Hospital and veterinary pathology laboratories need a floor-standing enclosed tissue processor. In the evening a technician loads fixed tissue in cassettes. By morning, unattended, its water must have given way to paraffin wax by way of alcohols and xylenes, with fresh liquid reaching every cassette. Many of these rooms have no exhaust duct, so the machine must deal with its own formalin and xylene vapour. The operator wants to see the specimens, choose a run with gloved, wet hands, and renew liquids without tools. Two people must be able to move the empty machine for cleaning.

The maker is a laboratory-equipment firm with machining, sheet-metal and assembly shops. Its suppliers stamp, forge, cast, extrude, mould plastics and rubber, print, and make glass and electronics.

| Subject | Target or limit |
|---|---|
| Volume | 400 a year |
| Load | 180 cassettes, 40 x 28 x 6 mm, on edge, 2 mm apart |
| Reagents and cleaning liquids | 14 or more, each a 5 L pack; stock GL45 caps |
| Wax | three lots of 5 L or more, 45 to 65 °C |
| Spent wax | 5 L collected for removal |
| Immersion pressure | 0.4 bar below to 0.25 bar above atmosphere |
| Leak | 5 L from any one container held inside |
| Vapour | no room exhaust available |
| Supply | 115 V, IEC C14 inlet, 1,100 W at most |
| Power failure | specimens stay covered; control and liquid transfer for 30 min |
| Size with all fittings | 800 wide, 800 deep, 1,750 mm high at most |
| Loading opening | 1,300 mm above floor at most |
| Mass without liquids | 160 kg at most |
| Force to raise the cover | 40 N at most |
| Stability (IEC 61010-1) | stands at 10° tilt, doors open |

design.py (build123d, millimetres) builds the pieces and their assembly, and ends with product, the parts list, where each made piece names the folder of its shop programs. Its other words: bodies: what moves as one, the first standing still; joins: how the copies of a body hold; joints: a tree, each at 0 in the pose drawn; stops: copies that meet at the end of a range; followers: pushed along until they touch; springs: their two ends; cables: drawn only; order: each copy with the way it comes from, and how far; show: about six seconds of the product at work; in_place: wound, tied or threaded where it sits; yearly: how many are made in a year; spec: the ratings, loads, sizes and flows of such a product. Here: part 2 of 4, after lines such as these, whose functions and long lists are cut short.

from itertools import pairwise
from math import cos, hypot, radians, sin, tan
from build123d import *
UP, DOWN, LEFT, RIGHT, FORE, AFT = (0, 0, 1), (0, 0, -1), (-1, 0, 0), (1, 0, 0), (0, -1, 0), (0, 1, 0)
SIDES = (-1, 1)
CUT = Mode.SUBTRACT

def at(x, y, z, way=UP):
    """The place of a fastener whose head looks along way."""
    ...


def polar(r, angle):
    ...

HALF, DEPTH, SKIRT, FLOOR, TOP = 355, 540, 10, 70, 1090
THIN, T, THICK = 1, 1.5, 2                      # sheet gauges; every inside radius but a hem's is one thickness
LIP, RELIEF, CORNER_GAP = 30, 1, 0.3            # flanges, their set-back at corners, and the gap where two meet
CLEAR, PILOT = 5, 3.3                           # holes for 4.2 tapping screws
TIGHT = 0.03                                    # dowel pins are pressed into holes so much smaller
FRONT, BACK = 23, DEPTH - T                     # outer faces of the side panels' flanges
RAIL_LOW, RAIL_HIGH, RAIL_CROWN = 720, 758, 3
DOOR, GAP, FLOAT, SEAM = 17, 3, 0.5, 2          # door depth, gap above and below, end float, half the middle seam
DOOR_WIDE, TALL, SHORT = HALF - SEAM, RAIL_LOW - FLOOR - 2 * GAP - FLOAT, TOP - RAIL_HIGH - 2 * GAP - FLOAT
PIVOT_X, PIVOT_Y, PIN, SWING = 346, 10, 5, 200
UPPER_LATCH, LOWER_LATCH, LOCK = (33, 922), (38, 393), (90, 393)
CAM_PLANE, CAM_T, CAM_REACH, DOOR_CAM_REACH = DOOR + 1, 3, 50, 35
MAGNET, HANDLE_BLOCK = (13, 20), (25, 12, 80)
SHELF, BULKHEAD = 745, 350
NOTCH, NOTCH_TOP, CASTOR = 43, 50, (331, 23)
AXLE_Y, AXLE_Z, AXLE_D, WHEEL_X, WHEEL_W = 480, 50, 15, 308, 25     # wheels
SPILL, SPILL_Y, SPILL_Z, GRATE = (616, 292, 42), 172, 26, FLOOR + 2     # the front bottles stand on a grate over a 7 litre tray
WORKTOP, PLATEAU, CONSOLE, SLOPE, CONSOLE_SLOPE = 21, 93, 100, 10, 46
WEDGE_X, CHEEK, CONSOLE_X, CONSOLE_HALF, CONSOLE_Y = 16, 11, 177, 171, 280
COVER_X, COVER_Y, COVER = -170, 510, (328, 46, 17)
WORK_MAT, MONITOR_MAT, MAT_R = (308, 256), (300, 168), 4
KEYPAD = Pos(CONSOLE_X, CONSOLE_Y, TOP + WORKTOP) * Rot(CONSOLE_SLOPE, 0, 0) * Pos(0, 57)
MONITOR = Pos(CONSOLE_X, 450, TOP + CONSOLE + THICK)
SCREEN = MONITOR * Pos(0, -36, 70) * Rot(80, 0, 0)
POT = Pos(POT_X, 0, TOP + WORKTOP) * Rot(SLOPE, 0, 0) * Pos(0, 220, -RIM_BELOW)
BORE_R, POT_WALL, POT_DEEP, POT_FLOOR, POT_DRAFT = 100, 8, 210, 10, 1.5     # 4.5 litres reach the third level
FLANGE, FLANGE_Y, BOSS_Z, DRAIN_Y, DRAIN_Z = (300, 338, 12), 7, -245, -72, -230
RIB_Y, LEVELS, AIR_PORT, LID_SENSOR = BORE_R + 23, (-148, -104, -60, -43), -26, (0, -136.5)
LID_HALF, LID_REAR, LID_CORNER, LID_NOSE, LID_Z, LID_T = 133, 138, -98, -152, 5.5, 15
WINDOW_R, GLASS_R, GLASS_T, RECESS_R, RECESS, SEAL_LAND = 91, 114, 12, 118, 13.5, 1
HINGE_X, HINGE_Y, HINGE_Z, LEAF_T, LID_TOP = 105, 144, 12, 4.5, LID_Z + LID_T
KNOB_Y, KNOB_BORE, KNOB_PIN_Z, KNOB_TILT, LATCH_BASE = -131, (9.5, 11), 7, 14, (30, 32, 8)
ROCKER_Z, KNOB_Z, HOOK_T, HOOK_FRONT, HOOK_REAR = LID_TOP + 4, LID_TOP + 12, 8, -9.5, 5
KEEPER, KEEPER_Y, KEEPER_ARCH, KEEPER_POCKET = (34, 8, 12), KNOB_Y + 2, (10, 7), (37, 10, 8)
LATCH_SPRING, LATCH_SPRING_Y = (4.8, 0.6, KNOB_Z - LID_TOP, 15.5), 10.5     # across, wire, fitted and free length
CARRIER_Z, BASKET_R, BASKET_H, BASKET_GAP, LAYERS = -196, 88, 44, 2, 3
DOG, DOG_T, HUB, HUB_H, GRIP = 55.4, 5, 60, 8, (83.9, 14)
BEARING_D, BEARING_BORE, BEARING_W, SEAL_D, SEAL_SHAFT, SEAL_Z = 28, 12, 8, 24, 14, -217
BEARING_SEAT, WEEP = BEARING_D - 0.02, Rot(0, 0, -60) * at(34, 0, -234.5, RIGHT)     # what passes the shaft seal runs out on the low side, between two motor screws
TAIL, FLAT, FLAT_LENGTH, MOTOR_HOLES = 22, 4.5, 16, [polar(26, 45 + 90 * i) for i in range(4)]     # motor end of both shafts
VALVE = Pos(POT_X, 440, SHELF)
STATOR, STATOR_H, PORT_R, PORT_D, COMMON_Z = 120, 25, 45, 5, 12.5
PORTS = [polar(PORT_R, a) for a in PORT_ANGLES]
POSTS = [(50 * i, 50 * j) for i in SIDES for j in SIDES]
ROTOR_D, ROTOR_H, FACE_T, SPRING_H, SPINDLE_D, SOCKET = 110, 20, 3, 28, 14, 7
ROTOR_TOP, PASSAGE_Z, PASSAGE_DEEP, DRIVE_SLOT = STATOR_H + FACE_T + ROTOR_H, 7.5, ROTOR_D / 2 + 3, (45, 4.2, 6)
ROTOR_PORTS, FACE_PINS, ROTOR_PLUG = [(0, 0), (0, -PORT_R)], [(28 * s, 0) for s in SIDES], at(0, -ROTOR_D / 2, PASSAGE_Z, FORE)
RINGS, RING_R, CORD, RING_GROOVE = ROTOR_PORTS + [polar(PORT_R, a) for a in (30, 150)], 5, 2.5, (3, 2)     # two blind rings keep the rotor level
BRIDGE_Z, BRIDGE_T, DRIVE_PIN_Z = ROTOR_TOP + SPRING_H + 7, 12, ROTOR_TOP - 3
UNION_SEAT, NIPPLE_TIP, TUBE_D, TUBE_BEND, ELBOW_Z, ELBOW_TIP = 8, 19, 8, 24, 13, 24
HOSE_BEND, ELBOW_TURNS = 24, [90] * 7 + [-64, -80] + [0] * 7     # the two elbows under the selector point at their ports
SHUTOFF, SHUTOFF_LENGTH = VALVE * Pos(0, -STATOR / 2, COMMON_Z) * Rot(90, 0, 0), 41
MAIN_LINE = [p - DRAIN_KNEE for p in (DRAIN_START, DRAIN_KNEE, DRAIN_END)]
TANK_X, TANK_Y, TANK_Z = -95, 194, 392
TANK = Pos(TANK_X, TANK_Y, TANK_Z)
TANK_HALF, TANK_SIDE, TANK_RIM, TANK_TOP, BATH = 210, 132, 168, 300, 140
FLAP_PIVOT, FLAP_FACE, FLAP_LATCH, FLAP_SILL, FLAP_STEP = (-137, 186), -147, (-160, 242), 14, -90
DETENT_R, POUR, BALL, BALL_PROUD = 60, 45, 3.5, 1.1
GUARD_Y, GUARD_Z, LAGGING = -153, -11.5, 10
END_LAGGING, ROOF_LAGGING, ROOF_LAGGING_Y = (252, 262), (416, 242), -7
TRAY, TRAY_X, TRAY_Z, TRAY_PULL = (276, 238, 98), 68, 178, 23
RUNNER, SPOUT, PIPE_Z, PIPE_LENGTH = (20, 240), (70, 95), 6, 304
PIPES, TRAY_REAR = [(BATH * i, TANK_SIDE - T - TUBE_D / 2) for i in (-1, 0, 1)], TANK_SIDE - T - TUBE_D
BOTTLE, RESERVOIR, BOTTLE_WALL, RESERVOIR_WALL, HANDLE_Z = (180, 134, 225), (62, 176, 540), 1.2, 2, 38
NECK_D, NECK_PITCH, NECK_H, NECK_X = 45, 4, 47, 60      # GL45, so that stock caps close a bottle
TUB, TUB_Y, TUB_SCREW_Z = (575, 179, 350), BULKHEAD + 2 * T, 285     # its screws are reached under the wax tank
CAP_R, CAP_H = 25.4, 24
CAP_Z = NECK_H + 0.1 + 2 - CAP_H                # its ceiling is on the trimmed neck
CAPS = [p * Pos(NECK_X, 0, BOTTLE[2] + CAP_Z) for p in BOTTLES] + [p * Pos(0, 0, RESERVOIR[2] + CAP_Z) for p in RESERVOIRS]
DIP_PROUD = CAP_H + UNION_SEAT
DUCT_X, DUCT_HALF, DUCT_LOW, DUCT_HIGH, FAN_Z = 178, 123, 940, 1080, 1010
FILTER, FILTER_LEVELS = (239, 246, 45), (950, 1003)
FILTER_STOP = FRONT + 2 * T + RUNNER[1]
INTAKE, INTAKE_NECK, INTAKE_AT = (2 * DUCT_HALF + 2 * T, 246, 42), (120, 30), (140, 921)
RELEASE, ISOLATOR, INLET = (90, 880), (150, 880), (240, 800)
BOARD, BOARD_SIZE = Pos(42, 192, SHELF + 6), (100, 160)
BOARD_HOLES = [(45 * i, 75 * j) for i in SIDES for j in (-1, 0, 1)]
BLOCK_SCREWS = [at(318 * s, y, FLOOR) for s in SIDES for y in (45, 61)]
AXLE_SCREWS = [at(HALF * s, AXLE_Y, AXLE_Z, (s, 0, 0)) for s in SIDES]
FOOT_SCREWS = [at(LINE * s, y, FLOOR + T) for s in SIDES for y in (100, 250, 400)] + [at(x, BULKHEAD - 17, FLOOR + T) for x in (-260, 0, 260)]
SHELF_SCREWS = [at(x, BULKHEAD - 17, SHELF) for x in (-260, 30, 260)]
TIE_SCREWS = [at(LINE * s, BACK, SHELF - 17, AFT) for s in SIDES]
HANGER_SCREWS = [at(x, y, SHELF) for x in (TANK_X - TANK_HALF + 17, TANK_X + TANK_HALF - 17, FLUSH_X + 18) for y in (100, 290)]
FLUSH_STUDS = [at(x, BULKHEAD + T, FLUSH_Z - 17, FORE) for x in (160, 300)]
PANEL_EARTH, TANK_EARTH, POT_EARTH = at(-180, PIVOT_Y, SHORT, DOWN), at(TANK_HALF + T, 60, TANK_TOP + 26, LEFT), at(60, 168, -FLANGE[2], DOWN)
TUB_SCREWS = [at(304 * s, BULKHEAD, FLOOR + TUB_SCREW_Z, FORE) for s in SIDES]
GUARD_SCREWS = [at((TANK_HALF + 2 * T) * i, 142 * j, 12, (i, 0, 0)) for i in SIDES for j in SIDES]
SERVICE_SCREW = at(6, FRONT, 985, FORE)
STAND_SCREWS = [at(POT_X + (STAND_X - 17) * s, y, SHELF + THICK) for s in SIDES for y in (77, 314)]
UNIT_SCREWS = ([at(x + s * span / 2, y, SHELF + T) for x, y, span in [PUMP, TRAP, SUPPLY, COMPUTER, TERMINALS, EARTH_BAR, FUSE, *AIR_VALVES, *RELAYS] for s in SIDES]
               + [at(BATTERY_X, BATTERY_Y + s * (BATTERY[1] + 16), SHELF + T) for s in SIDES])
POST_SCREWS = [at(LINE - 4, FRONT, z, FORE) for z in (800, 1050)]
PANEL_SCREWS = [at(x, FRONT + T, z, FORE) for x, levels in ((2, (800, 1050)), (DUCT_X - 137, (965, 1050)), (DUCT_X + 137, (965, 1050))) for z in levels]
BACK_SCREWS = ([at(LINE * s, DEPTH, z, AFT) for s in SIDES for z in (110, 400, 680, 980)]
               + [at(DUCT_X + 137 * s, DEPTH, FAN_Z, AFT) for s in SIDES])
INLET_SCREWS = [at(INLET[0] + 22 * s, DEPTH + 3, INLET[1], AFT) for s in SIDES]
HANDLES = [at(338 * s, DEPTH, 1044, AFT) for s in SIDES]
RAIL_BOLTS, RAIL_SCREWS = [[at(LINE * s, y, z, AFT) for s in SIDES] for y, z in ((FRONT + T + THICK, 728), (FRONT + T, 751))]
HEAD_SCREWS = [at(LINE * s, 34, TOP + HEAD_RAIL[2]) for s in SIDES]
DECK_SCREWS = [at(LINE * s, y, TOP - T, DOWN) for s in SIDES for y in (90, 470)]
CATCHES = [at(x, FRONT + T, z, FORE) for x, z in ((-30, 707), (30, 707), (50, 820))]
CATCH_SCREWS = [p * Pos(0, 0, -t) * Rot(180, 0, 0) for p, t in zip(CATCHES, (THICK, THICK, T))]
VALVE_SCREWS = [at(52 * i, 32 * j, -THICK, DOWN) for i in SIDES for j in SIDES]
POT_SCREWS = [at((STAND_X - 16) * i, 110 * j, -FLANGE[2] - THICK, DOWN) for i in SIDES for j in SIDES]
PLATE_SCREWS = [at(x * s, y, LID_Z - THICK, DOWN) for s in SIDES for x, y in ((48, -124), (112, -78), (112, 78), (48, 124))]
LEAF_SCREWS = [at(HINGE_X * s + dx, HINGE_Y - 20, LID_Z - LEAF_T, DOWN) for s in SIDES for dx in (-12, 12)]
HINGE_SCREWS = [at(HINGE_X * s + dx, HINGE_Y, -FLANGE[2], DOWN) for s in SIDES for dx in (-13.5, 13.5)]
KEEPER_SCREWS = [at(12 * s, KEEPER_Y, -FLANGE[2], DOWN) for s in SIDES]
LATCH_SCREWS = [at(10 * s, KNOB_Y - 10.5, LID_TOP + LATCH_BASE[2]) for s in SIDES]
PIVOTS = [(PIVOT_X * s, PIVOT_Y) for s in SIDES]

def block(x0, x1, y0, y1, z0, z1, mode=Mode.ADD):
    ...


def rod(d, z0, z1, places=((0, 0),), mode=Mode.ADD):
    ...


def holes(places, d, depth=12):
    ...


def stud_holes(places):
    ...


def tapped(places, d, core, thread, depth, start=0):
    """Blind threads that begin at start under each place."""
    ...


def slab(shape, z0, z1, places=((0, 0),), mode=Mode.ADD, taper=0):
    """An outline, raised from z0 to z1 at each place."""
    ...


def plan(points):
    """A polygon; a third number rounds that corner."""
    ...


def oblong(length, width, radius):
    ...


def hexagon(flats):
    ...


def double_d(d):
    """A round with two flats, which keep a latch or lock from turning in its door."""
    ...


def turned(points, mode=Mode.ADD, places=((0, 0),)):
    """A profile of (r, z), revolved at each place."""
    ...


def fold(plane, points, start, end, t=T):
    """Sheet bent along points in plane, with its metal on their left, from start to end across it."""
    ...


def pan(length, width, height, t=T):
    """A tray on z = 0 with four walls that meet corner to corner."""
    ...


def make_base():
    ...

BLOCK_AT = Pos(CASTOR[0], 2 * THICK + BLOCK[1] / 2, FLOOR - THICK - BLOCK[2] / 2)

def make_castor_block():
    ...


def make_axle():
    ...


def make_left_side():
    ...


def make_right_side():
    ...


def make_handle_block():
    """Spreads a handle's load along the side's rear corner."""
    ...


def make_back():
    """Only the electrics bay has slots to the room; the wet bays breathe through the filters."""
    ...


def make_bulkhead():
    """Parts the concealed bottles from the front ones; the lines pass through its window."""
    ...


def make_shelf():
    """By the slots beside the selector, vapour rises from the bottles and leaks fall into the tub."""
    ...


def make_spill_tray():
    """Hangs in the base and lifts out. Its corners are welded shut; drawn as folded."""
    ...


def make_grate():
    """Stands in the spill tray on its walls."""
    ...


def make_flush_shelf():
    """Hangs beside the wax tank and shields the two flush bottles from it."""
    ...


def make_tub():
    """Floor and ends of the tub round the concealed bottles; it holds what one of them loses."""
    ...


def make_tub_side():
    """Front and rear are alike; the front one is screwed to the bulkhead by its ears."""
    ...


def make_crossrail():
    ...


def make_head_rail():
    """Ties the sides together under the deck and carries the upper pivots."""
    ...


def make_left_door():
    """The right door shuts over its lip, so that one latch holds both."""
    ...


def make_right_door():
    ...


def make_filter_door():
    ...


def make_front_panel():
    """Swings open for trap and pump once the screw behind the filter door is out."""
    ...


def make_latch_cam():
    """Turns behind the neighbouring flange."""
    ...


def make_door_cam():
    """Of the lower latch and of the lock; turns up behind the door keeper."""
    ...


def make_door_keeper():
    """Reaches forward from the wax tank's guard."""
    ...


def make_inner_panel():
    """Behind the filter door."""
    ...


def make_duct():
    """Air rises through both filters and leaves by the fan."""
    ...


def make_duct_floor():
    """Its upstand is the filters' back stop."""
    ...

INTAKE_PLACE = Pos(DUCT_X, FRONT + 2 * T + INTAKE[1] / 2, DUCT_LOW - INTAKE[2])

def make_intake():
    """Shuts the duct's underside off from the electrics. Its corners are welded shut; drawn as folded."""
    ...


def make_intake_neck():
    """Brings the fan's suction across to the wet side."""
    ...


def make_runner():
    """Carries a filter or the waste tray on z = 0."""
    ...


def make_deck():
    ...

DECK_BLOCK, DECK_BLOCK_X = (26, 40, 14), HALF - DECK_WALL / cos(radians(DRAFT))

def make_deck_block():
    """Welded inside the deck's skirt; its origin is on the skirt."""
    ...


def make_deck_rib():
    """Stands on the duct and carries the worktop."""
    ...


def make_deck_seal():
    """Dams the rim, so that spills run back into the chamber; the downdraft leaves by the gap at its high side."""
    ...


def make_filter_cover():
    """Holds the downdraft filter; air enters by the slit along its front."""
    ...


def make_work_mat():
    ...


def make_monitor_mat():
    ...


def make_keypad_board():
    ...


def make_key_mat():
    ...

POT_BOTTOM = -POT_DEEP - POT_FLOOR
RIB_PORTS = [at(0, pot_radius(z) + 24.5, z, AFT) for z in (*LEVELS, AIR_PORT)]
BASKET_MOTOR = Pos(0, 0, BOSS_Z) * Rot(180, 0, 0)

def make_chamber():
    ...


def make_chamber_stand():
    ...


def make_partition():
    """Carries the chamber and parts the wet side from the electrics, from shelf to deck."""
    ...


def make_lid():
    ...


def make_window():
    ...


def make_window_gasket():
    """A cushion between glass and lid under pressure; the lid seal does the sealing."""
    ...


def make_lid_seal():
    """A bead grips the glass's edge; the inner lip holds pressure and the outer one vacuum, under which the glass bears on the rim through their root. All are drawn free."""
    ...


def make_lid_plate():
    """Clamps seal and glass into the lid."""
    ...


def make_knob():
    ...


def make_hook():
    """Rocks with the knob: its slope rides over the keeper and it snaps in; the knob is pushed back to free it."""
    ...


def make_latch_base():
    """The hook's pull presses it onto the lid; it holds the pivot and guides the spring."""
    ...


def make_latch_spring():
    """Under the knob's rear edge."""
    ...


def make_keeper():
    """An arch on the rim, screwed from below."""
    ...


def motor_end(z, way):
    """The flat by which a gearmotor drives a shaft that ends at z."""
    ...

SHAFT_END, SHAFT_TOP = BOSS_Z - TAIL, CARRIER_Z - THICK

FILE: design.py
SHAFT_PROFILE = [(5, SHAFT_TOP), (5, SHAFT_TOP - DOG_T), (SEAL_SHAFT / 2, SHAFT_TOP - DOG_T),
                 (SEAL_SHAFT / 2, BOSS_Z + BEARING_W + 2), (SEAL_SHAFT / 2 - 0.4, BOSS_Z + BEARING_W), (BEARING_BORE / 2, BOSS_Z + BEARING_W),
                 (BEARING_BORE / 2, SHAFT_END + 0.5), (BEARING_BORE / 2 - 0.5, SHAFT_END)]


def make_drive_shaft():
    with BuildPart() as part:
        turned([(0, SHAFT_TOP), *SHAFT_PROFILE, (0, SHAFT_END)])
        turned([(4.5, BOSS_Z), (7, BOSS_Z), (7, BOSS_Z - 1.15), (4.5, BOSS_Z - 1.15)], CUT)
        motor_end(SHAFT_END, -1)
    return part.part


def make_drive_dog():
    """The square on which the carrier sits."""
    with BuildPart() as part:
        slab(oblong(DOG, DOG, 8), 0, DOG_T)
        rod(10.2, 0, DOG_T, mode=CUT)
    return part.part


def make_carrier_hub():
    """Drops over the drive dog."""
    with BuildPart() as part:
        slab(oblong(HUB, HUB, 2 * THICK), 0, HUB_H)
        slab(oblong(HUB - 2 * THICK, HUB - 2 * THICK, THICK), 0, HUB_H, mode=CUT)
    return part.part


def make_carrier():
    """Its four flared arms lead the half baskets in, keep them round the blade and turn clear of the level sensors."""
    arm, top = BASKET_R + 1 + THICK, LAYERS * BASKET_H
    half = [(arm, -THICK), (arm, top - 4), (arm + 2, top + 8)]
    with BuildPart() as part:
        rod(2 * BASKET_R - 10, -THICK, 0)
        for plane in (Plane.YZ, Plane.XZ):
            fold(plane, [(-r, z) for r, z in half[::-1]] + half, -11, 11, THICK)
        holes([polar(18, 45 + 90 * i) for i in range(4)], 8)
        holes([polar(60, 45 + 90 * i) for i in range(4)], 30)
    return part.part


def make_blade():
    """Stands between the half baskets and turns them; by its handle the carrier lifts out, loaded or empty."""
    half = [(75, 0), (75, 120, 8), (45, 120), (45, 176, 14)]
    with BuildPart() as part:
        slab(plan(half + [(-p[0], *p[1:]) for p in half[::-1]]), 0, THICK)
        holes([(x, y, THICK) for x in (-45, 0, 45) for y in (35, 85)], 30)
        slab(oblong(72, 22, 11), 0, THICK, [(0, 155)], CUT)
    return part.part


def perforations(reach, pitch=18):
    return [(x * pitch, (y + 0.5) * pitch) for x in range(-5, 6) for y in range(-5, 5) if hypot(x, y + 0.5) * pitch < reach]


BAND_ARC, BAND_SLOTS, BAND_SLOT = 174, range(13, 168, 14), (8, 28)


def make_basket_floor():
    """Floor and straight wall of a half basket."""
    with BuildPart() as part:
        rod(2 * BASKET_R, 0, THIN)
        block(-BASKET_R, BASKET_R, -BASKET_R, BASKET_GAP + 2 * THIN, 0, THIN, CUT)
        fold(Plane.YZ, [(BASKET_GAP, BASKET_H), (BASKET_GAP, 0), (12, 0)], 2 - BASKET_R, BASKET_R - 2, THIN)
        holes([(x, y + 6, THIN) for x, y in perforations(BASKET_R - 15) if y > 0], 10)
        holes([at(x, BASKET_GAP + THIN, 25, AFT) for x in range(-66, 67, 22) if x], 14)
    return part.part


def make_basket_band():
    """The round wall of a half basket."""
    with BuildPart() as part:
        revolve(Rot(0, 0, 90 - BAND_ARC / 2) * (Plane.XZ * plan([(BASKET_R - THIN, THIN), (BASKET_R, THIN), (BASKET_R, BASKET_H), (BASKET_R - THIN, BASKET_H)])), Axis.Z, BAND_ARC)
        slab(oblong(BAND_SLOT[1], BAND_SLOT[0], BAND_SLOT[0] / 2), BASKET_R - 3, BASKET_R + 1, [Pos(0, 0, (BASKET_H + THIN) / 2) * Rot(0, 0, a) * Rot(0, 90, 0) for a in BAND_SLOTS], CUT)
    return part.part


COMB_PITCH, COMB_TOOTH, COMB_WEB, COMB_H = 9, 2.6, 2, 27     # a cassette, 6 thick, has 0.4 of play
COMB_ROWS, STOP_Y = (7.5, 23.5, 39.5, 56.5), 60.5               # between the floor's rows of holes


def comb(slots):
    """Cassettes stand on its web, parted by its teeth; two combs keep each one straight."""
    half = (COMB_PITCH - COMB_TOOTH) / 2
    with BuildPart() as part:
        add(brick(slots * COMB_PITCH + COMB_TOOTH, THIN, COMB_H))
        for i in range(slots):
            x = (i - (slots - 1) / 2) * COMB_PITCH
            block(x - half, x + half, -THIN, THIN, COMB_WEB, COMB_H + 1, CUT)
        fillet(part.edges().filter_by(Axis.Y).group_by(Axis.Z)[-1], 0.8)
    return part.part


def make_long_comb():
    return comb(18)


def make_middle_comb():
    return comb(16)


def make_short_comb():
    return comb(14)


def make_basket_stop():
    """Keeps the outer row from sliding out of its combs."""
    return brick(110, THIN, 8)


def make_basket_handle():
    """Spans a half basket above its centre of gravity; two more stand on the cover."""
    with BuildPart() as part:
        slab(oblong(*GRIP, 1.5), -THICK / 2, THICK / 2)
    return part.part


def make_basket_cover():
    with BuildPart() as part:
        rod(2 * BASKET_R, 0, THICK)
        slab(oblong(94, 4, 2), 0, THICK, mode=CUT)
        holes([(x, y, THICK) for x, y in perforations(BASKET_R - 10)], 9)
    return part.part


# ---- Selector valve

def make_stator():
    """Twenty ports round a common one, which a cross drilling brings to the shut-off valve at the front."""
    with BuildPart() as part:
        block(-STATOR / 2, STATOR / 2, -STATOR / 2, STATOR / 2, 0, STATOR_H)
        tapped([at(x, y, 0, DOWN) for x, y in PORTS], 8, 7, 9, 12)
        rod(PORT_D, 0, STATOR_H, PORTS, CUT)
        rod(PORT_D, COMMON_Z, STATOR_H, mode=CUT)
        tapped([at(0, -STATOR / 2, COMMON_Z, FORE)], 10, 9, 10, STATOR / 2 + 3)
        tapped([at(x, y, STATOR_H) for x, y in POSTS], 5, 4.2, 11, 14)
        tapped(VALVE_SCREWS, 5, 4.2, 11, 14, THICK)
    return part.part


def make_rotor():
    """Its drilling joins the common port to one other; drawn parked. O-rings round both mouths press the face onto the stator there."""
    inner, outer = RING_R - RING_GROOVE[0] / 2, RING_R + RING_GROOVE[0] / 2
    with BuildPart() as part:
        rod(ROTOR_D, 0, ROTOR_H)
        rod(PORT_D, 0, PASSAGE_Z, ROTOR_PORTS, CUT)
        turned([(0, 0), (4, 0), (4, -7), (3.5, -7), (3.5, -PASSAGE_DEEP), (0, -PASSAGE_DEEP - 2.1)], CUT, [ROTOR_PLUG])
        turned([(inner, 0), (outer, 0), (outer, RING_GROOVE[1]), (inner, RING_GROOVE[1])], CUT, RINGS)
        rod(4 - TIGHT, 0, 9, FACE_PINS, CUT)
        rod(SPINDLE_D + 0.2, ROTOR_H - SOCKET, ROTOR_H, mode=CUT)
        slab(oblong(*DRIVE_SLOT[:2], DRIVE_SLOT[1] / 2), ROTOR_H - DRIVE_SLOT[2], ROTOR_H, mode=CUT)
    return part.part


def make_rotor_face():
    """Thin enough to lie flat when warm; it covers the ports that are not in use."""
    with BuildPart() as part:
        rod(ROTOR_D, 0, FACE_T)
        rod(PORT_D, 0, FACE_T, ROTOR_PORTS, CUT)
        rod(4.4, 0, FACE_T, FACE_PINS, CUT)
    return part.part


SPINDLE_END = BRIDGE_Z + BRIDGE_T + TAIL
SPINDLE_PROFILE = [(BEARING_BORE / 2 - 0.5, SPINDLE_END), (BEARING_BORE / 2, SPINDLE_END - 0.5), (BEARING_BORE / 2, BRIDGE_Z), (8, BRIDGE_Z), (8, BRIDGE_Z - 2),
                   (17, BRIDGE_Z - 2), (17, ROTOR_TOP + SPRING_H), (12, ROTOR_TOP + SPRING_H), (12, ROTOR_TOP + 10), (SPINDLE_D / 2, ROTOR_TOP + 10),
                   (SPINDLE_D / 2, ROTOR_TOP - SOCKET + 1), (SPINDLE_D / 2 - 0.5, ROTOR_TOP - SOCKET + 0.5)]


def make_spindle():
    with BuildPart() as part:
        turned([(0, SPINDLE_END), *SPINDLE_PROFILE, (0, SPINDLE_PROFILE[-1][1])])
        rod(4 - TIGHT, -20, 20, [at(0, 0, DRIVE_PIN_Z, RIGHT)], CUT)
        motor_end(SPINDLE_END, 1)
    return part.part


def sleeve(outside, inside, length):
    with BuildPart() as part:
        rod(outside, 0, length)
        rod(inside, 0, length, mode=CUT)
    return part.part


SPRING_D, SPRING_WIRE, SPRING_FREE, POST_TUBE = 32, 3.5, 46, (10, 6, BRIDGE_Z - STATOR_H)


def make_valve_spring():
    return sleeve(SPRING_D, SPRING_D - 2 * SPRING_WIRE, SPRING_H)


def make_valve_post():
    return sleeve(*POST_TUBE)


def make_valve_bridge():
    with BuildPart() as part:
        block(-STATOR / 2, STATOR / 2, -STATOR / 2, STATOR / 2, 0, BRIDGE_T)
        rod(BEARING_SEAT, 0, BEARING_W, mode=CUT)
        rod(SEAL_D, 0, BRIDGE_T, mode=CUT)
        rod(5.5, 0, BRIDGE_T, POSTS, CUT)
        rod(4, 0, BRIDGE_T, MOTOR_HOLES, CUT)
    return part.part


def pipe(points, radius, d=TUBE_D, bore=TUBE_D - 2):
    with BuildPart() as part:
        with BuildLine() as path:
            FilletPolyline(*points, radius=radius)
        with BuildSketch(Plane(path.line @ 0, z_dir=path.line % 0)):
            Circle(d / 2)
            if bore:
                Circle(bore / 2, mode=CUT)
        sweep()
    return part.part


def make_main_line():
    """From the chamber's drain to the shut-off valve."""
    return pipe(MAIN_LINE, TUBE_BEND)


def make_line_heater():
    """Keeps the wax in the main line molten."""
    return pipe([p - p.normalized() * 15 if p.length else p for p in MAIN_LINE], TUBE_BEND, TUBE_D + 4, TUBE_D + 0.1)


# ---- Wax tank

def make_tank_body():
    with BuildPart() as part:
        fold(Plane.YZ, [(-TANK_SIDE, TANK_RIM), (-TANK_SIDE, 0), (TANK_SIDE, 0), (TANK_SIDE, TANK_TOP - T)], -TANK_HALF, TANK_HALF)
    return part.part


def make_tank_end():
    """Hangs from the shelf and carries the flap's pivot and detent; both ends are alike."""
    x, top, y = TANK_HALF + T, SHELF - THICK - TANK_Z, -GUARD_Y - 2
    with BuildPart() as part:
        block(TANK_HALF, x, -y, y, -3, TANK_TOP + 3)
        fold(Plane.XZ, [(x, TANK_TOP), (x, top), (x - LIP, top)], -112, 112)
        holes([at(x, s * FLAP_PIVOT[0], FLAP_PIVOT[1] + up, RIGHT) for s in SIDES for up in (0, DETENT_R)], 8.7)
        holes([at(TANK_HALF - 17, 95 * s, top) for s in SIDES] + GUARD_SCREWS, PILOT)
        stud_holes([TANK_EARTH])
    return part.part


def make_divider():
    """Its front is lower than the tank's rim, so that a full bath spills into the next."""
    y, z, weir = TANK_SIDE - T, TRAY_Z - T, TANK_RIM - 2
    with BuildPart() as part:
        slab(plan([(-y, T, T), (y, T, T), (y, z), (18 - y, z), (18 - y, weir), (-y, weir)]), -T / 2, T / 2, [Plane.YZ.location])
    return part.part


def make_tank_roof():
    """The flap shuts on its lips, and the latch turns behind the short one."""
    with BuildPart() as part:
        for lip, x0, x1 in ((FLAP_FACE + DOOR - T, -TANK_HALF, FLAP_STEP), (FLAP_FACE + T, FLAP_STEP + 3, TANK_HALF)):
            fold(Plane.YZ, [(TANK_SIDE + 2, TANK_TOP), (lip, TANK_TOP), (lip, TANK_TOP - 18)], x0, x1)
        block(FLAP_STEP, FLAP_STEP + 3, FLAP_FACE + DOOR + 5, TANK_SIDE + 2, TANK_TOP - T, TANK_TOP)
        holes([at(*SPOUT, TANK_TOP)], 8.5)
        holes([at(x, y, TANK_TOP) for x, y in PIPES], TUBE_D + 0.2)
    return part.part


def make_wax_flap():
    x, (y, z), top = TANK_HALF - 1, FLAP_PIVOT, TANK_TOP - 4
    cheek = plan([(y, z + 18), (y + 56, z + 38, 4), (y + 36, z + 64, 20), (y, z + 70)])
    with BuildPart() as part:
        block(4 - x, x - 4, FLAP_FACE, FLAP_FACE + T, z - FLAP_SILL, top - 8)
        block(FLAP_STEP + 1, x - 4, FLAP_FACE, FLAP_FACE + T, z, top)
        fold(Plane.XY, [(-x, y + 6), (-x, FLAP_FACE), (x, FLAP_FACE), (x, y + 6)], z - 5, top - 18)
        fold(Plane.YZ, [(FLAP_FACE + DOOR - T, top), (FLAP_FACE, top), (FLAP_FACE, z)], 4 - x, FLAP_STEP - 2)
        for s in SIDES:
            slab(cheek, s * x, s * (x - T), [Plane.YZ.location])
            holes([at(x * s, y, z, (s, 0, 0))], 4.2, 3)
            holes([Pos(0, *polar(DETENT_R, 90 - a)) * at(x * s, y, z, (s, 0, 0)) for a in (0, POUR)], 3, 3)
        slab(double_d(20.3), -T, 0, [Pos(FLAP_LATCH[0], FLAP_FACE, FLAP_LATCH[1]) * Rot(90, 0, 0)], CUT)
    return part.part


def make_tank_guard():
    """Keeps hands and hoses off the heater and the hot front wall; its upper edge is the open flap's stop."""
    x, y, top = TANK_HALF + 2 * T, -GUARD_Y - 4, FLAP_PIVOT[1] - FLAP_PIVOT[0] + FLAP_FACE
    with BuildPart() as part:
        fold(Plane.XZ, [(-x, 24), (-x, GUARD_Z), (x, GUARD_Z), (x, 24)], -y, y)
        fold(Plane.YZ, [(GUARD_Y, top), (GUARD_Y, GUARD_Z), (0, GUARD_Z)], 4 - x, x - 4)
        block(20 - x, x - 20, TANK_SIDE, y, GUARD_Z, 0, CUT)
        holes(GUARD_SCREWS, CLEAR)
    return part.part


def make_end_lagging():
    with BuildPart() as part:
        slab(oblong(*END_LAGGING, MAT_R), 0, LAGGING)
    return part.part


def make_roof_lagging():
    with BuildPart() as part:
        slab(oblong(*ROOF_LAGGING, MAT_R), 0, LAGGING)
        rod(16, 0, LAGGING, [(SPOUT[0], SPOUT[1] - ROOF_LAGGING_Y)], CUT)
    return part.part


def make_waste_tray():
    """Holds 6.2 litres, and takes a disposable liner; its pull folds out from the rim. Its corners are welded shut; drawn as folded."""
    y, z = -TRAY[1] / 2, TRAY[2] + 2
    with BuildPart() as part:
        add(pan(*TRAY, THIN))
        fold(Plane.YZ, [(y - TRAY_PULL, z - 14), (y - TRAY_PULL, z), (y, z), (y, z - 12)], -60, 60, THIN)
    return part.part


def make_wax_pipe():
    """Welded along the tank's rear wall, which has a heater of its own up to the roof."""
    return sleeve(TUBE_D, TUBE_D - 2, PIPE_LENGTH)


# ---- Bottles

def flask(size, neck_x, inset, past=0):
    """The neck's thread is blown, and the wall follows it in and out; both are drawn plain."""
    length, width, height = size
    with BuildPart() as part:
        block(inset - length / 2, length / 2 - inset, inset - width / 2, width / 2 - inset, inset, height - inset)
        fillet(part.edges(), 12 - inset)
        neck, foot = NECK_D / 2 - inset, 25 - inset
        turned([(0, height - 8), (foot, height - 8), (neck, height + 22), (neck, height + NECK_H + past), (0, height + NECK_H + past)], places=[(neck_x, 0)])
        fillet(part.edges(Select.NEW), 3 + inset)
        if neck_x:
            add(pipe([(x, 0, height + z) for x, z in ((-78, -12), (-78, HANDLE_Z), (20, HANDLE_Z), (20, -12))], 16, 16 - 2 * inset, 0))
            fillet(part.edges(Select.NEW), 3 + inset)
    return part.part


def hollow_flask(size, neck_x, wall):
    with BuildPart() as part:
        add(flask(size, neck_x, 0))
        add(flask(size, neck_x, wall), mode=CUT)
    return part.part


def make_bottle():
    """5 litres; four fingers pass under its handle."""
    return hollow_flask(BOTTLE, NECK_X, BOTTLE_WALL)


def make_reservoir():
    return hollow_flask(RESERVOIR, 0, RESERVOIR_WALL)


def make_bottle_cap():
    """A vented GL45 screw cap that holds the dip tube."""
    neck, ceiling = NECK_D / 2, CAP_H - 2
    with BuildPart() as part:
        turned([(3.95, CAP_H - 0.4), (4.35, CAP_H), (CAP_R - 0.4, CAP_H, 1.5), (CAP_R, 0), (neck, 0), (neck, ceiling), (5.9, ceiling, 0.8), (5.8, ceiling - 6), (4.3, ceiling - 6), (3.95, ceiling)])
        turned([(0, 0), (1.5, 0), (1.2, ceiling - 1), (0, ceiling - 1)], places=[polar(CAP_R - 0.5, 22.5 + 45 * i) for i in range(8)])
        holes([(14, 0, CAP_H)], 3, 3)
    return part.part


DIP_LENGTHS = [round(size[2] + CAP_Z + DIP_PROUD - 6) for size in (BOTTLE, RESERVOIR)]


def make_dip_tube():
    """Bends out above the neck when a bottle is changed."""
    return sleeve(TUBE_D, TUBE_D - 3, DIP_LENGTHS[0])


def make_long_dip_tube():
    return sleeve(TUBE_D, TUBE_D - 2, DIP_LENGTHS[1])


def make_control_board():
    with BuildPart() as part:
        block(-BOARD_SIZE[0] / 2, BOARD_SIZE[0] / 2, -BOARD_SIZE[1] / 2, BOARD_SIZE[1] / 2, 0, 1.6)
        rod(3.2, 0, 1.6, BOARD_HOLES, CUT)
    return part.part


# ---- Bought parts

def stack(*steps, bore=0):
    """Round steps (d, from, to) along z; a negative d is a hexagon across its flats."""
    with BuildPart() as part:
        for d, z0, z1 in steps:
            rod(d, z0, z1) if d > 0 else slab(hexagon(-d), z0, z1)
        if bore:
            rod(bore, -200, 200, mode=CUT)
    return part.part


def screw(d, length, head, height):
    return stack((d, -length, 0), (head, 0, height))


def make_castor():
    """Levelled by a rod in one of its four cross holes; the ball rolls, but is drawn as one with it."""
    with BuildPart() as part:
        add(stack((36, 8, NOTCH_TOP - 8.4), (10, 40, 66)))
        with Locations((0, 0, 12)):
            Sphere(12)
        rod(5, 10, 20, [Rot(0, 0, a) * at(0, 0, 34, FORE) for a in range(15, 360, 90)], CUT)
    return part.part


def make_handle():
    with BuildPart() as part:
        turned([(0, -12), (4, -12), (4, 0), (10, 0), (10, 15), (15.5, 125, 14), (0, 125)])
    return part.part


def latch_knob(d, wing):
    """Knob and spindle; the square drives the cam."""
    with BuildPart() as part:
        turned([(0, 2), (d / 2, 2), (d / 2, 7, 2), (0, 7)])
        if not wing:
            rod(d - 8, 4, 7, mode=CUT)
        slab(oblong(d - 2, 8, 3), 4, 7 + max(wing, 4))
        add(cam_spindle())
    return part.part


def cam_spindle():
    with BuildPart() as part:
        rod(11.8, -CAM_PLANE, 2)
        block(-3.5, 3.5, -3.5, 3.5, -CAM_PLANE - CAM_T + 0.2, 0)
        rod(5, -CAM_PLANE - CAM_T, -6, mode=CUT)
    return part.part


def make_lock_plug():
    with BuildPart() as part:
        add(cam_spindle())
        block(-0.8, 0.8, -4, 4, -4, 2, CUT)
    return part.part


def make_hinge_foot():
    """Screwed from below, in line with the pin."""
    heel = HINGE_Y - LID_REAR
    with BuildPart() as part:
        slab(plan([(-5.5, -HINGE_Z), (10, -HINGE_Z), (10, heel), (3, heel), (3, 5.5), (-5.5, 5.5, 5.4)]), -20, 20, [Plane.YZ.location])
        block(-7, 7, -6, 6, -HINGE_Z, heel, CUT)
        rod(5, -20, 20, [at(0, 0, 0, RIGHT)], CUT)
        rod(5, -HINGE_Z, 9 - HINGE_Z, [(-13.5, 0), (13.5, 0)], CUT)
    return part.part


def make_hinge_leaf():
    low = LID_Z - LEAF_T - HINGE_Z
    with BuildPart() as part:
        block(-20, 20, -32, -6, low, low + LEAF_T)
        block(-6.8, 6.8, -6, 0, low, 0)
        rod(11, -6.8, 6.8, [at(0, 0, 0, RIGHT)])
        rod(5, -20, 20, [at(0, 0, 0, RIGHT)])
        turned([(0, low), (5.7, low), (2.75, low + 2.95), (2.75, 0), (0, 0)], CUT, [(-12, -20), (12, -20)])
    return part.part


def countersunk(d, length):
    with BuildPart() as part:
        turned([(0, 0), (1.12 * d, 0), (d / 2, -0.62 * d), (d / 2, -length), (0, -length)])
    return part.part


def barrel(d, head):
    """The body of a latch or lock."""
    with BuildPart() as part:
        rod(head, 0, 2)
        slab(double_d(d), -15, 0)
        rod(12, -15, 2, mode=CUT)
    return part.part


def barb(start, end):
    """Two crests of 7.5 for a hose of 6 bore."""
    step = (end - start) / 3
    with BuildPart() as part:
        turned([(0, start), (3.1, start), *[(r, start + step * i) for i in (1, 2) for r in (3.1, 3.75)], (3.1, end), (0, end)])
    return part.part


def make_nipple():
    with BuildPart() as part:
        add([stack((8, -8, 0), (-10, 0, 5)), barb(5, NIPPLE_TIP)])
        rod(PORT_D, -8, NIPPLE_TIP, mode=CUT)
    return part.part


def make_elbow():
    """Its nut grips a tube that ends UNION_SEAT above its foot."""
    outlet = at(0, 0, ELBOW_Z, AFT)
    with BuildPart() as part:
        add([stack((-14, 0, UNION_SEAT), (12, UNION_SEAT, ELBOW_Z + 5)), outlet * barb(0, ELBOW_TIP)])
        rod(TUBE_D, 0, UNION_SEAT, mode=CUT)
        rod(PORT_D, 0, ELBOW_Z + 3, mode=CUT)
        rod(PORT_D - 0.5, 0, ELBOW_TIP, [outlet], CUT)
    return part.part


def make_shutoff_valve():
    """Holds the chamber's liquid, and stays shut whenever the selector turns; its poppet is left out."""
    with BuildPart() as part:
        add(stack((10, -8, 0), (-14, 0, 5)))
        block(-12, 12, -11, 11, 5, SHUTOFF_LENGTH)
        rod(30, 11, 56, [at(0, 0, 23, AFT)])
        rod(10, SHUTOFF_LENGTH - 10, SHUTOFF_LENGTH, mode=CUT)
        rod(PORT_D, -8, SHUTOFF_LENGTH, mode=CUT)
    return part.part


def make_strainer():
    """Screws into the drain by hand; the gauze over its windows is left out."""
    with BuildPart() as part:
        add(stack((10, -7, 0), (18, 0, 7)))
        rod(7, -7, 6, mode=CUT)
        slab(oblong(20, 6, 1), 0.5, 5.5, [Rot(0, 0, a) for a in (0, 90)], CUT)
    return part.part


def make_plunger():
    with BuildPart() as part:
        rod(6, 0, 14)
        rod(BALL, 0, 5, mode=CUT)
    return part.part


def make_gearmotor():
    """Flange on z = 0, with a hollow output shaft."""
    with BuildPart() as part:
        add(stack((66, 0, 5), (42, 5, 45), (38, 45, 95)))
        rod(25, 0, 4, mode=CUT)
        rod(20, 0, TAIL + 2, mode=CUT)
        rod(4.5, 0, 5, MOTOR_HOLES, CUT)
    return part.part


def make_motor_hub():
    with BuildPart() as part:
        rod(20, 6, TAIL + 2)
        rod(BEARING_BORE + 0.05, 0, TAIL + 2, mode=CUT)
        block(FLAT + 0.05, 7, -5, 5, 6, TAIL + 2)
    return part.part


def unit(span, width, height, *rounds):
    """A unit on a foot plate with two screw holes; rounds are (d, x, top) that stand on it."""
    with BuildPart() as part:
        block(-span / 2 - 6, span / 2 + 6, -width / 2, width / 2, 0, T)
        block(8 - span / 2, span / 2 - 8, -width / 2, width / 2, 0, height)
        for d, x, top in rounds:
            rod(d, height, top, [(x, 0)])
        rod(CLEAR, 0, T, [(s * span / 2, 0) for s in SIDES], CUT)
    return part.part


def brick(length, width, height, places=(), d=0):
    with BuildPart() as part:
        block(-length / 2, length / 2, -width / 2, width / 2, 0, height)
        if places:
            rod(d, 0, height, places, CUT)
    return part.part


def make_filter():
    """Its front flange shuts the slot in the inner panel."""
    length, width, height = FILTER
    with BuildPart() as part:
        add(brick(length, width, height))
        block(-length / 2 - 4, length / 2 + 4, -width / 2, width / 2 - RUNNER[1] - T, -3.5, height + 3.5)
        block(-30, 30, -width / 2 - 14, 0, 21, 24)
    return part.part


def make_fan():
    with BuildPart() as part:
        add(brick(92, 92, 25, [(41.25 * i, 41.25 * j) for i in SIDES for j in SIDES], 4.4))
        turned([(18, 0), (44, 0), (44, 25), (18, 25)], CUT)
        slab(oblong(90, 5, 1), 0, 4, [Rot(0, 0, a) for a in (0, 90)])
    return part.part


def make_inlet():
    with BuildPart() as part:
        add(brick(56, 56, 3, [(-22, 0), (22, 0)], CLEAR))
        block(-14.5, 14.5, -24.5, 24.5, -35, 0)
        block(-12, 12, -21, -3, -14, 3, CUT)
        block(-10, 10, 8, 21, 3, 7)
    return part.part


def make_union():
    """Compression fitting: the tube's end lands UNION_SEAT from the port's face."""
    with BuildPart() as part:
        add(stack((10, -8, 0), (-14, 0, 6), (12, 6, 9), (-14, 9, 20), bore=6))
        rod(TUBE_D, UNION_SEAT, 20, mode=CUT)
    return part.part


def make_monitor_foot():
    with BuildPart() as part:
        for z, a, b in ((0, 118, 80), (9, 116, 78), (19, 75, 50), (22, 50, 30)):
            with BuildSketch(Plane.XY.offset(z)):
                Ellipse(a, b)
        loft(ruled=True)
        slab(oblong(92, 34, 8), 15, 120, [(0, 26)])
    return part.part


MONITOR_FACE, MONITOR_SCREEN, CHIN = (368, 314), (322, 240), 49


def make_monitor_case():
    (width, height), (a, b) = MONITOR_FACE, MONITOR_SCREEN
    with BuildPart() as part:
        slab(oblong(width, height, 6), -22, 0, [(0, height / 2)])
        fillet(part.edges().group_by(Axis.Z)[-1], 3)
        slab(oblong(300, 230, 20), 22, 48, [Pos(0, height / 2) * Rot(0, 180, 0)], taper=25)
        block(-a / 2, a / 2, CHIN, CHIN + b, -6, 0, CUT)
        for x, length, wide in ((-38, 8, 7), (-16, 18, 8), (5, 18, 8), (26, 18, 8), (65, 24, 16)):
            slab(oblong(length, wide, wide / 2), 0, 1.5, [(x, 23)])
        rod(4, 0, 1, [(45, 23)])
        add(SCREEN.inverse() * MONITOR * make_monitor_foot(), mode=CUT)
    return part.part


def bush(d, t, bore, head=2):
    """Its slit, barbed skirt snaps into a hole d in sheet t."""
    r = d / 2
    with BuildPart() as part:
        turned([(bore / 2, head), (r + 2, head), (r + 2, 0), (r, 0), (r, -t), (r + 0.4, -t), (r - 0.5, -t - 5), (r - 1, -t - 5), (r - 1, 0), (bore / 2, 0)])
        slab(oblong(d + 4, 2, 1), -t - 5, 0, [Rot(0, 0, a) for a in (0, 90)], CUT)
    return part.part


def make_magnet():
    with BuildPart() as part:
        rod(MAGNET[0], 0, MAGNET[1])
        rod(4, 0, 7, mode=CUT)
    return part.part


def make_heater_mat():
    with BuildPart() as part:
        add(sleeve(172, 76, 2))
        rod(32, 0, 2, [(0, DRAIN_Y)], CUT)
    return part.part


def clip(groove, outside, thickness):
    with BuildPart() as part:
        add(sleeve(outside, groove, thickness))
        block(0, outside, -0.42 * groove, 0.42 * groove, 0, thickness, CUT)
    return part.part


# ---- Places

FLIP, ALONG_X = Rot(180, 0, 0), Rot(0, 90, 0)
facing = lambda x, z, y=0: Pos(x, y, z) * Rot(90, 0, 0)
shelved = lambda spot: Pos(spot[0], spot[1], SHELF)
LATCH_SEATS = [facing(*UPPER_LATCH), TANK * facing(*FLAP_LATCH, FLAP_FACE), facing(*LOWER_LATCH)]
LATCHES = [p * Rot(0, 0, a) for p, a in zip(LATCH_SEATS, (0, -90, -90))]
LOCK_AT = facing(*LOCK) * Rot(0, 0, 180)
HINGES = [POT * Pos(HINGE_X * s, HINGE_Y, HINGE_Z) for s in SIDES]
BASKETS = [POT * Pos(0, 0, CARRIER_Z + BASKET_H * layer) * Rot(0, 0, a) for layer in range(LAYERS) for a in (0, 180)]
BASKET_COVER, ROCKER, KNOB = POT * Pos(0, 0, CARRIER_Z + LAYERS * BASKET_H), POT * Pos(0, KNOB_Y, ROCKER_Z), POT * Pos(0, KNOB_Y, KNOB_Z)
GRIPS = ([p * Pos(0, BASKET_GAP + THIN + GRIP[0] / 2, BASKET_H - 1 - GRIP[1] / 2) * Plane.YZ.location for p in BASKETS]
         + [BASKET_COVER * facing(0, THICK + GRIP[1] / 2, 36 * s) for s in SIDES])
ROTOR = VALVE * Pos(0, 0, STATOR_H + FACE_T)
MOTORS = [POT * BASKET_MOTOR, VALVE * Pos(0, 0, BRIDGE_Z + BRIDGE_T)]
BEARINGS = [POT * Pos(0, 0, BOSS_Z), VALVE * Pos(0, 0, BRIDGE_Z)]
NIPPLES = [VALVE * at(x, y, 0, DOWN) for x, y in PORTS] + [POT * RIB_PORTS[-1], TANK * Pos(*SPOUT, TANK_TOP)]
WAX_PIPES = [TANK * Pos(x, y, PIPE_Z) for x, y in PIPES]
ELBOWS = [p * Pos(0, 0, CAP_H) * Rot(0, 0, a) for p, a in zip(CAPS, ELBOW_TURNS)] + [p * Pos(0, 0, PIPE_LENGTH - UNION_SEAT) for p in WAX_PIPES]
RUNNERS = ([TANK * Pos(x, 0, TRAY_Z) * Rot(0, 0, a) for x, a in ((2 * TRAY_X - TANK_HALF, 0), (TANK_HALF, 180))]
           + [Pos(DUCT_X + s * DUCT_HALF, FILTER_STOP - RUNNER[1] / 2, z) * Rot(0, 0, 90 + 90 * s) for z in FILTER_LEVELS for s in SIDES])
WASHERS = [Pos(x, y, z) for z in (FLOOR, FLOOR + GAP + TALL, RAIL_HIGH, RAIL_HIGH + GAP + SHORT) for x, y in PIVOTS]
PINS = [Pos(x, y, z - 14) for z in (FLOOR, TOP) for x, y in PIVOTS]
FLAP_PINS, DETENTS = [[TANK * at(s * (TANK_HALF + T), FLAP_PIVOT[0], FLAP_PIVOT[1] + up, (s, 0, 0)) for s in SIDES] for up in (0, DETENT_R)]
PLUNGERS = [p * Pos(0, 0, -T - 0.7) for p in DETENTS]
CONTROLS = [at(x, FRONT + 2 * T, z, FORE) for x, z in (RELEASE, ISOLATOR)]
TAPPING = {"Foot screw": FOOT_SCREWS, "Shelf screw": SHELF_SCREWS, "Tie screw": TIE_SCREWS, "Hanger screw": HANGER_SCREWS,
           "Tub screw": TUB_SCREWS, "Stand screw": STAND_SCREWS, "Unit screw": UNIT_SCREWS, "Post screw": POST_SCREWS, "Panel screw": PANEL_SCREWS,
           "Back screw": BACK_SCREWS, "Guard screw": GUARD_SCREWS, "Service screw": [SERVICE_SCREW], "Inlet screw": INLET_SCREWS}

if __name__ == "__main__":
    tapping, long_tapping, button = screw(4.2, 9.5, 8, 3.5), screw(4.2, 16, 8, 3.5), screw(4, 8, 7.6, 2.2)

    m5_button, m5_cap, m4_cap = screw(5, 10, 9.5, 2.75), screw(5, 12, 8.5, 5), screw(4, 12, 7, 4)
    castor_block, runner, deck_block, cap, nipple = make_castor_block(), make_runner(), make_deck_block(), make_bottle_cap(), make_nipple()
    basket_floor, basket_band, bottle, reservoir = make_basket_floor(), make_basket_band(), make_bottle(), make_reservoir()
    elbow, basket_handle, m5_long = make_elbow(), make_basket_handle(), screw(5, 20, 8.5, 5)
    long_comb, middle_comb, short_comb, basket_stop = make_long_comb(), make_middle_comb(), make_short_comb(), make_basket_stop()
    stud, m4_nut, spacer = stack((4, 0, 12)), stack((-7, 0, 3.2), bore=4), sleeve(10, PIN + 0.3, GAP)
    assembly = Compound(children=[
        Pos() * make_base(),  # Base-1
        *[Pos(s * BLOCK_AT.position.X, *tuple(BLOCK_AT.position)[1:]) * Rot(0, 90 - 90 * s, 0) * castor_block for s in SIDES],  # Castor block
        *[p * m5_button for p in BLOCK_SCREWS],  # Block screw
        *[Pos(s * CASTOR[0], CASTOR[1]) * make_castor() for s in SIDES],  # Castor
        *[Pos(s * CASTOR[0], CASTOR[1], NOTCH_TOP - 8.4) * stack((-16, 0, 8.4), bore=10) for s in SIDES],  # Castor nut
        Pos(0, AXLE_Y, AXLE_Z) * ALONG_X * make_axle(),  # Axle-1
        *[Pos(s * WHEEL_X - WHEEL_W / 2, AXLE_Y, AXLE_Z) * ALONG_X * sleeve(2 * AXLE_Z, AXLE_D + 0.2, WHEEL_W) for s in SIDES],  # Wheel
        *[Pos(s * (WHEEL_X + 14 * k) - 1, AXLE_Y, AXLE_Z) * ALONG_X * sleeve(28, AXLE_D - 0.08, 2) for k in SIDES for s in SIDES],  # Retainer
        *[p * screw(8, 16, 14, 4.4) for p in AXLE_SCREWS],  # Axle screw
        Pos() * make_bulkhead(),  # Bulkhead-1
        Pos() * make_shelf(),  # Shelf-1
        Pos() * make_left_side(),  # Left side-1
        Pos() * make_right_side(),  # Right side-1
        Pos() * make_back(),  # Back-1
        *[Pos(p.position) * Pos(0, -2 * T - HANDLE_BLOCK[1] / 2) * make_handle_block() for p in HANDLES],  # Handle block
        *[p * make_handle() for p in HANDLES],  # Handle
        Pos(0, SPILL_Y, SPILL_Z) * make_spill_tray(),  # Spill tray-1
        Pos(0, SPILL_Y, GRATE) * make_grate(),  # Grate-1
        Pos() * make_flush_shelf(),  # Flush shelf-1
        *[p * stud for p in FLUSH_STUDS],  # Shelf stud
        *[p * Pos(0, 0, T + THICK) * m4_nut for p in FLUSH_STUDS],  # Shelf nut
        Pos(0, TUB_Y + TUB[1] / 2, FLOOR) * make_tub(),  # Tub-1
        *[facing(0, FLOOR, y) * make_tub_side() for y in (TUB_Y, TUB_Y + TUB[1] + T)],  # Tub side
        Pos() * make_crossrail(),  # Crossrail-1
        *[p * stack((5, -12, 0), (-8, 0, 3.5)) for p in RAIL_BOLTS],  # Rail bolt
        *[p * m5_cap for p in RAIL_SCREWS],  # Rail screw
        Pos() * make_head_rail(),  # Head rail-1
        *[p * long_tapping for p in HEAD_SCREWS],  # Head rail screw
        *[p * stack((PIN, 0, 24)) for p in PINS],  # Pivot pin
        *[Pos(x, y, RAIL_LOW - 11) * stack((PIN, 0, 60)) for x, y in PIVOTS],  # Middle pin
        *[p * spacer for p in WASHERS],  # Pivot washer
        Pos(0, 0, FLOOR + GAP) * make_left_door(),  # Left door-1
        Pos(0, 0, FLOOR + GAP) * make_right_door(),  # Right door-1
        Pos(0, 0, RAIL_HIGH + GAP) * make_filter_door(),  # Filter door-1
        Pos(0, 0, RAIL_HIGH + GAP) * make_front_panel(),  # Front panel-1
        *[p * barrel(20, 24) for p in LATCH_SEATS],  # Latch body
        *[p * latch_knob(38, 12) for p in LATCHES[:2]],  # Wing knob
        LATCHES[2] * latch_knob(52, 0),  # Disc knob-1
        *[p * Pos(0, 0, -T) * stack((-24, -5, 0), bore=20) for p in LATCHES],  # Latch nut
        *[p * Pos(0, 0, -CAM_PLANE) * make_latch_cam() for p in LATCHES[:2]],  # Latch cam
        LOCK_AT * barrel(16, 23),  # Lock body-1
        LOCK_AT * make_lock_plug(),  # Lock plug-1
        LOCK_AT * Pos(0, 0, -T) * stack((-20, -5, 0), bore=16),  # Lock nut-1
        *[p * Pos(0, 0, -CAM_PLANE) * make_door_cam() for p in (LATCHES[2], LOCK_AT)],  # Door cam
        Pos() * make_door_keeper(),  # Door keeper-1
        *[p * Pos(0, 0, -CAM_PLANE - CAM_T) * FLIP * m5_button for p in [*LATCHES, LOCK_AT]],  # Cam screw
        *[p * spacer for p in CATCHES],  # Magnet spacer
        *[p * Pos(0, 0, GAP) * make_magnet() for p in CATCHES],  # Door magnet
        *[p * screw(4, 10, 7.6, 2.2) for p in CATCH_SCREWS],  # Magnet screw
        Pos() * make_inner_panel(),  # Inner panel-1
        CONTROLS[0] * stack((20, -30, 0), (12, 0, 10), (11, 10, 21)),  # Vacuum release-1
        CONTROLS[1] * stack((24, -28, 0), (12, 0, 10), (5, 10, 21)),  # Battery isolator-1
        *[p * Pos(0, 0, T) * stack((-18, 0, 6), bore=12) for p in CONTROLS],  # Control nut
        Pos() * make_duct(),  # Duct-1
        Pos() * make_duct_floor(),  # Duct floor-1
        INTAKE_PLACE * make_intake(),  # Intake-1
        Pos(0, *INTAKE_AT) * make_intake_neck(),  # Intake neck-1
        *[p * runner for p in RUNNERS],  # Runner
        *[Pos(DUCT_X, FILTER_STOP - FILTER[1] / 2, z) * make_filter() for z in FILTER_LEVELS],  # Filter
        facing(DUCT_X, FAN_Z, BACK) * make_fan(),  # Fan-1
        Pos(INLET[0], DEPTH, INLET[1]) * Rot(-90, 0, 0) * make_inlet(),  # Mains inlet-1
        Pos(0, 0, TOP) * make_deck(),  # Deck-1
        *[Pos(s * DECK_BLOCK_X, p.position.Y, TOP) * Rot(0, 0, 90 - 90 * s) * deck_block for s in SIDES for p in DECK_SCREWS[:2]],  # Deck block
        *[p * long_tapping for p in DECK_SCREWS],  # Deck screw
        Pos(DUCT_X, 160, DUCT_HIGH) * make_deck_rib(),  # Deck rib-1
        POT * make_deck_seal(),  # Deck seal-1
        Pos(COVER_X, COVER_Y, TOP + PLATEAU) * make_filter_cover(),  # Filter cover-1
        Pos(COVER_X, COVER_Y, TOP + PLATEAU) * brick(270, 30, 12),  # Downdraft filter-1
        Pos(CONSOLE_X, 143, TOP + WORKTOP) * make_work_mat(),  # Work mat-1
        Pos(CONSOLE_X, 445, TOP + CONSOLE) * make_monitor_mat(),  # Monitor mat-1
        KEYPAD * make_keypad_board(),  # Keypad board-1
        KEYPAD * Pos(0, 0, THIN) * make_key_mat(),  # Key mat-1
        MONITOR * make_monitor_foot(),  # Monitor foot-1
        SCREEN * make_monitor_case(),  # Monitor case-1
        SCREEN * Pos(0, CHIN + MONITOR_SCREEN[1] / 2, -6) * brick(*MONITOR_SCREEN, 3),  # Monitor screen-1
        Pos() * make_chamber_stand(),  # Chamber stand-1
        Pos() * make_partition(),  # Partition-1
        POT * make_chamber(),  # Chamber-1
        *[POT * p * screw(5, 8, 8.5, 5) for p in POT_SCREWS],  # Chamber screw
        POT * Pos(0, DRAIN_Y, -POT_DEEP) * make_strainer(),  # Strainer-1
        POT * POT_EARTH * button,  # Earth screw-1
        POT * Pos(0, 0, POT_BOTTOM - 2) * make_heater_mat(),  # Chamber heater-1
        *[POT * p * stack((7, -26, -20), (10, -20, 0), (-13, 0, 6), (9, 6, 22)) for p in RIB_PORTS[:-1]],  # Level sensor
        POT * Pos(LID_SENSOR) * stack((8, -35, 0)),  # Lid sensor-1
        POT * Pos(*LID_SENSOR, -FLANGE[2] - 4) * stack((-13, 0, 4), bore=8),  # Sensor nut-1
        POT * Pos(0, KEEPER_Y) * make_keeper(),  # Keeper-1
        *[POT * p * m5_long for p in KEEPER_SCREWS],  # Keeper screw
        POT * make_lid(),  # Lid-1
        POT * Pos(0, 0, LID_Z + SEAL_LAND + GLASS_T) * make_window_gasket(),  # Window gasket-1
        POT * Pos(0, 0, LID_Z + SEAL_LAND) * make_window(),  # Window-1
        POT * Pos(0, 0, LID_Z) * make_lid_seal(),  # Lid seal-1
        POT * make_lid_plate(),  # Lid plate-1
        *[POT * p * button for p in PLATE_SCREWS],  # Lid screw
        *[POT * p * countersunk(5, 12) for p in LEAF_SCREWS],  # Leaf screw
        *[p * make_hinge_foot() for p in HINGES],  # Hinge foot
        *[p * make_hinge_leaf() for p in HINGES],  # Hinge leaf
        *[POT * p * m5_long for p in HINGE_SCREWS],  # Hinge screw
        KNOB * make_knob(),  # Knob-1
        ROCKER * make_hook(),  # Hook-1
        POT * Pos(0, KNOB_Y, LID_TOP) * make_latch_base(),  # Latch base-1
        *[POT * p * screw(4, 16, 7.6, 2.2) for p in LATCH_SCREWS],  # Latch screw
        POT * Pos(0, KNOB_Y + LATCH_SPRING_Y, LID_TOP) * make_latch_spring(),  # Latch spring-1
        ROCKER * Pos(-14, 0) * ALONG_X * stack((5, 0, 28)),  # Latch pin-1
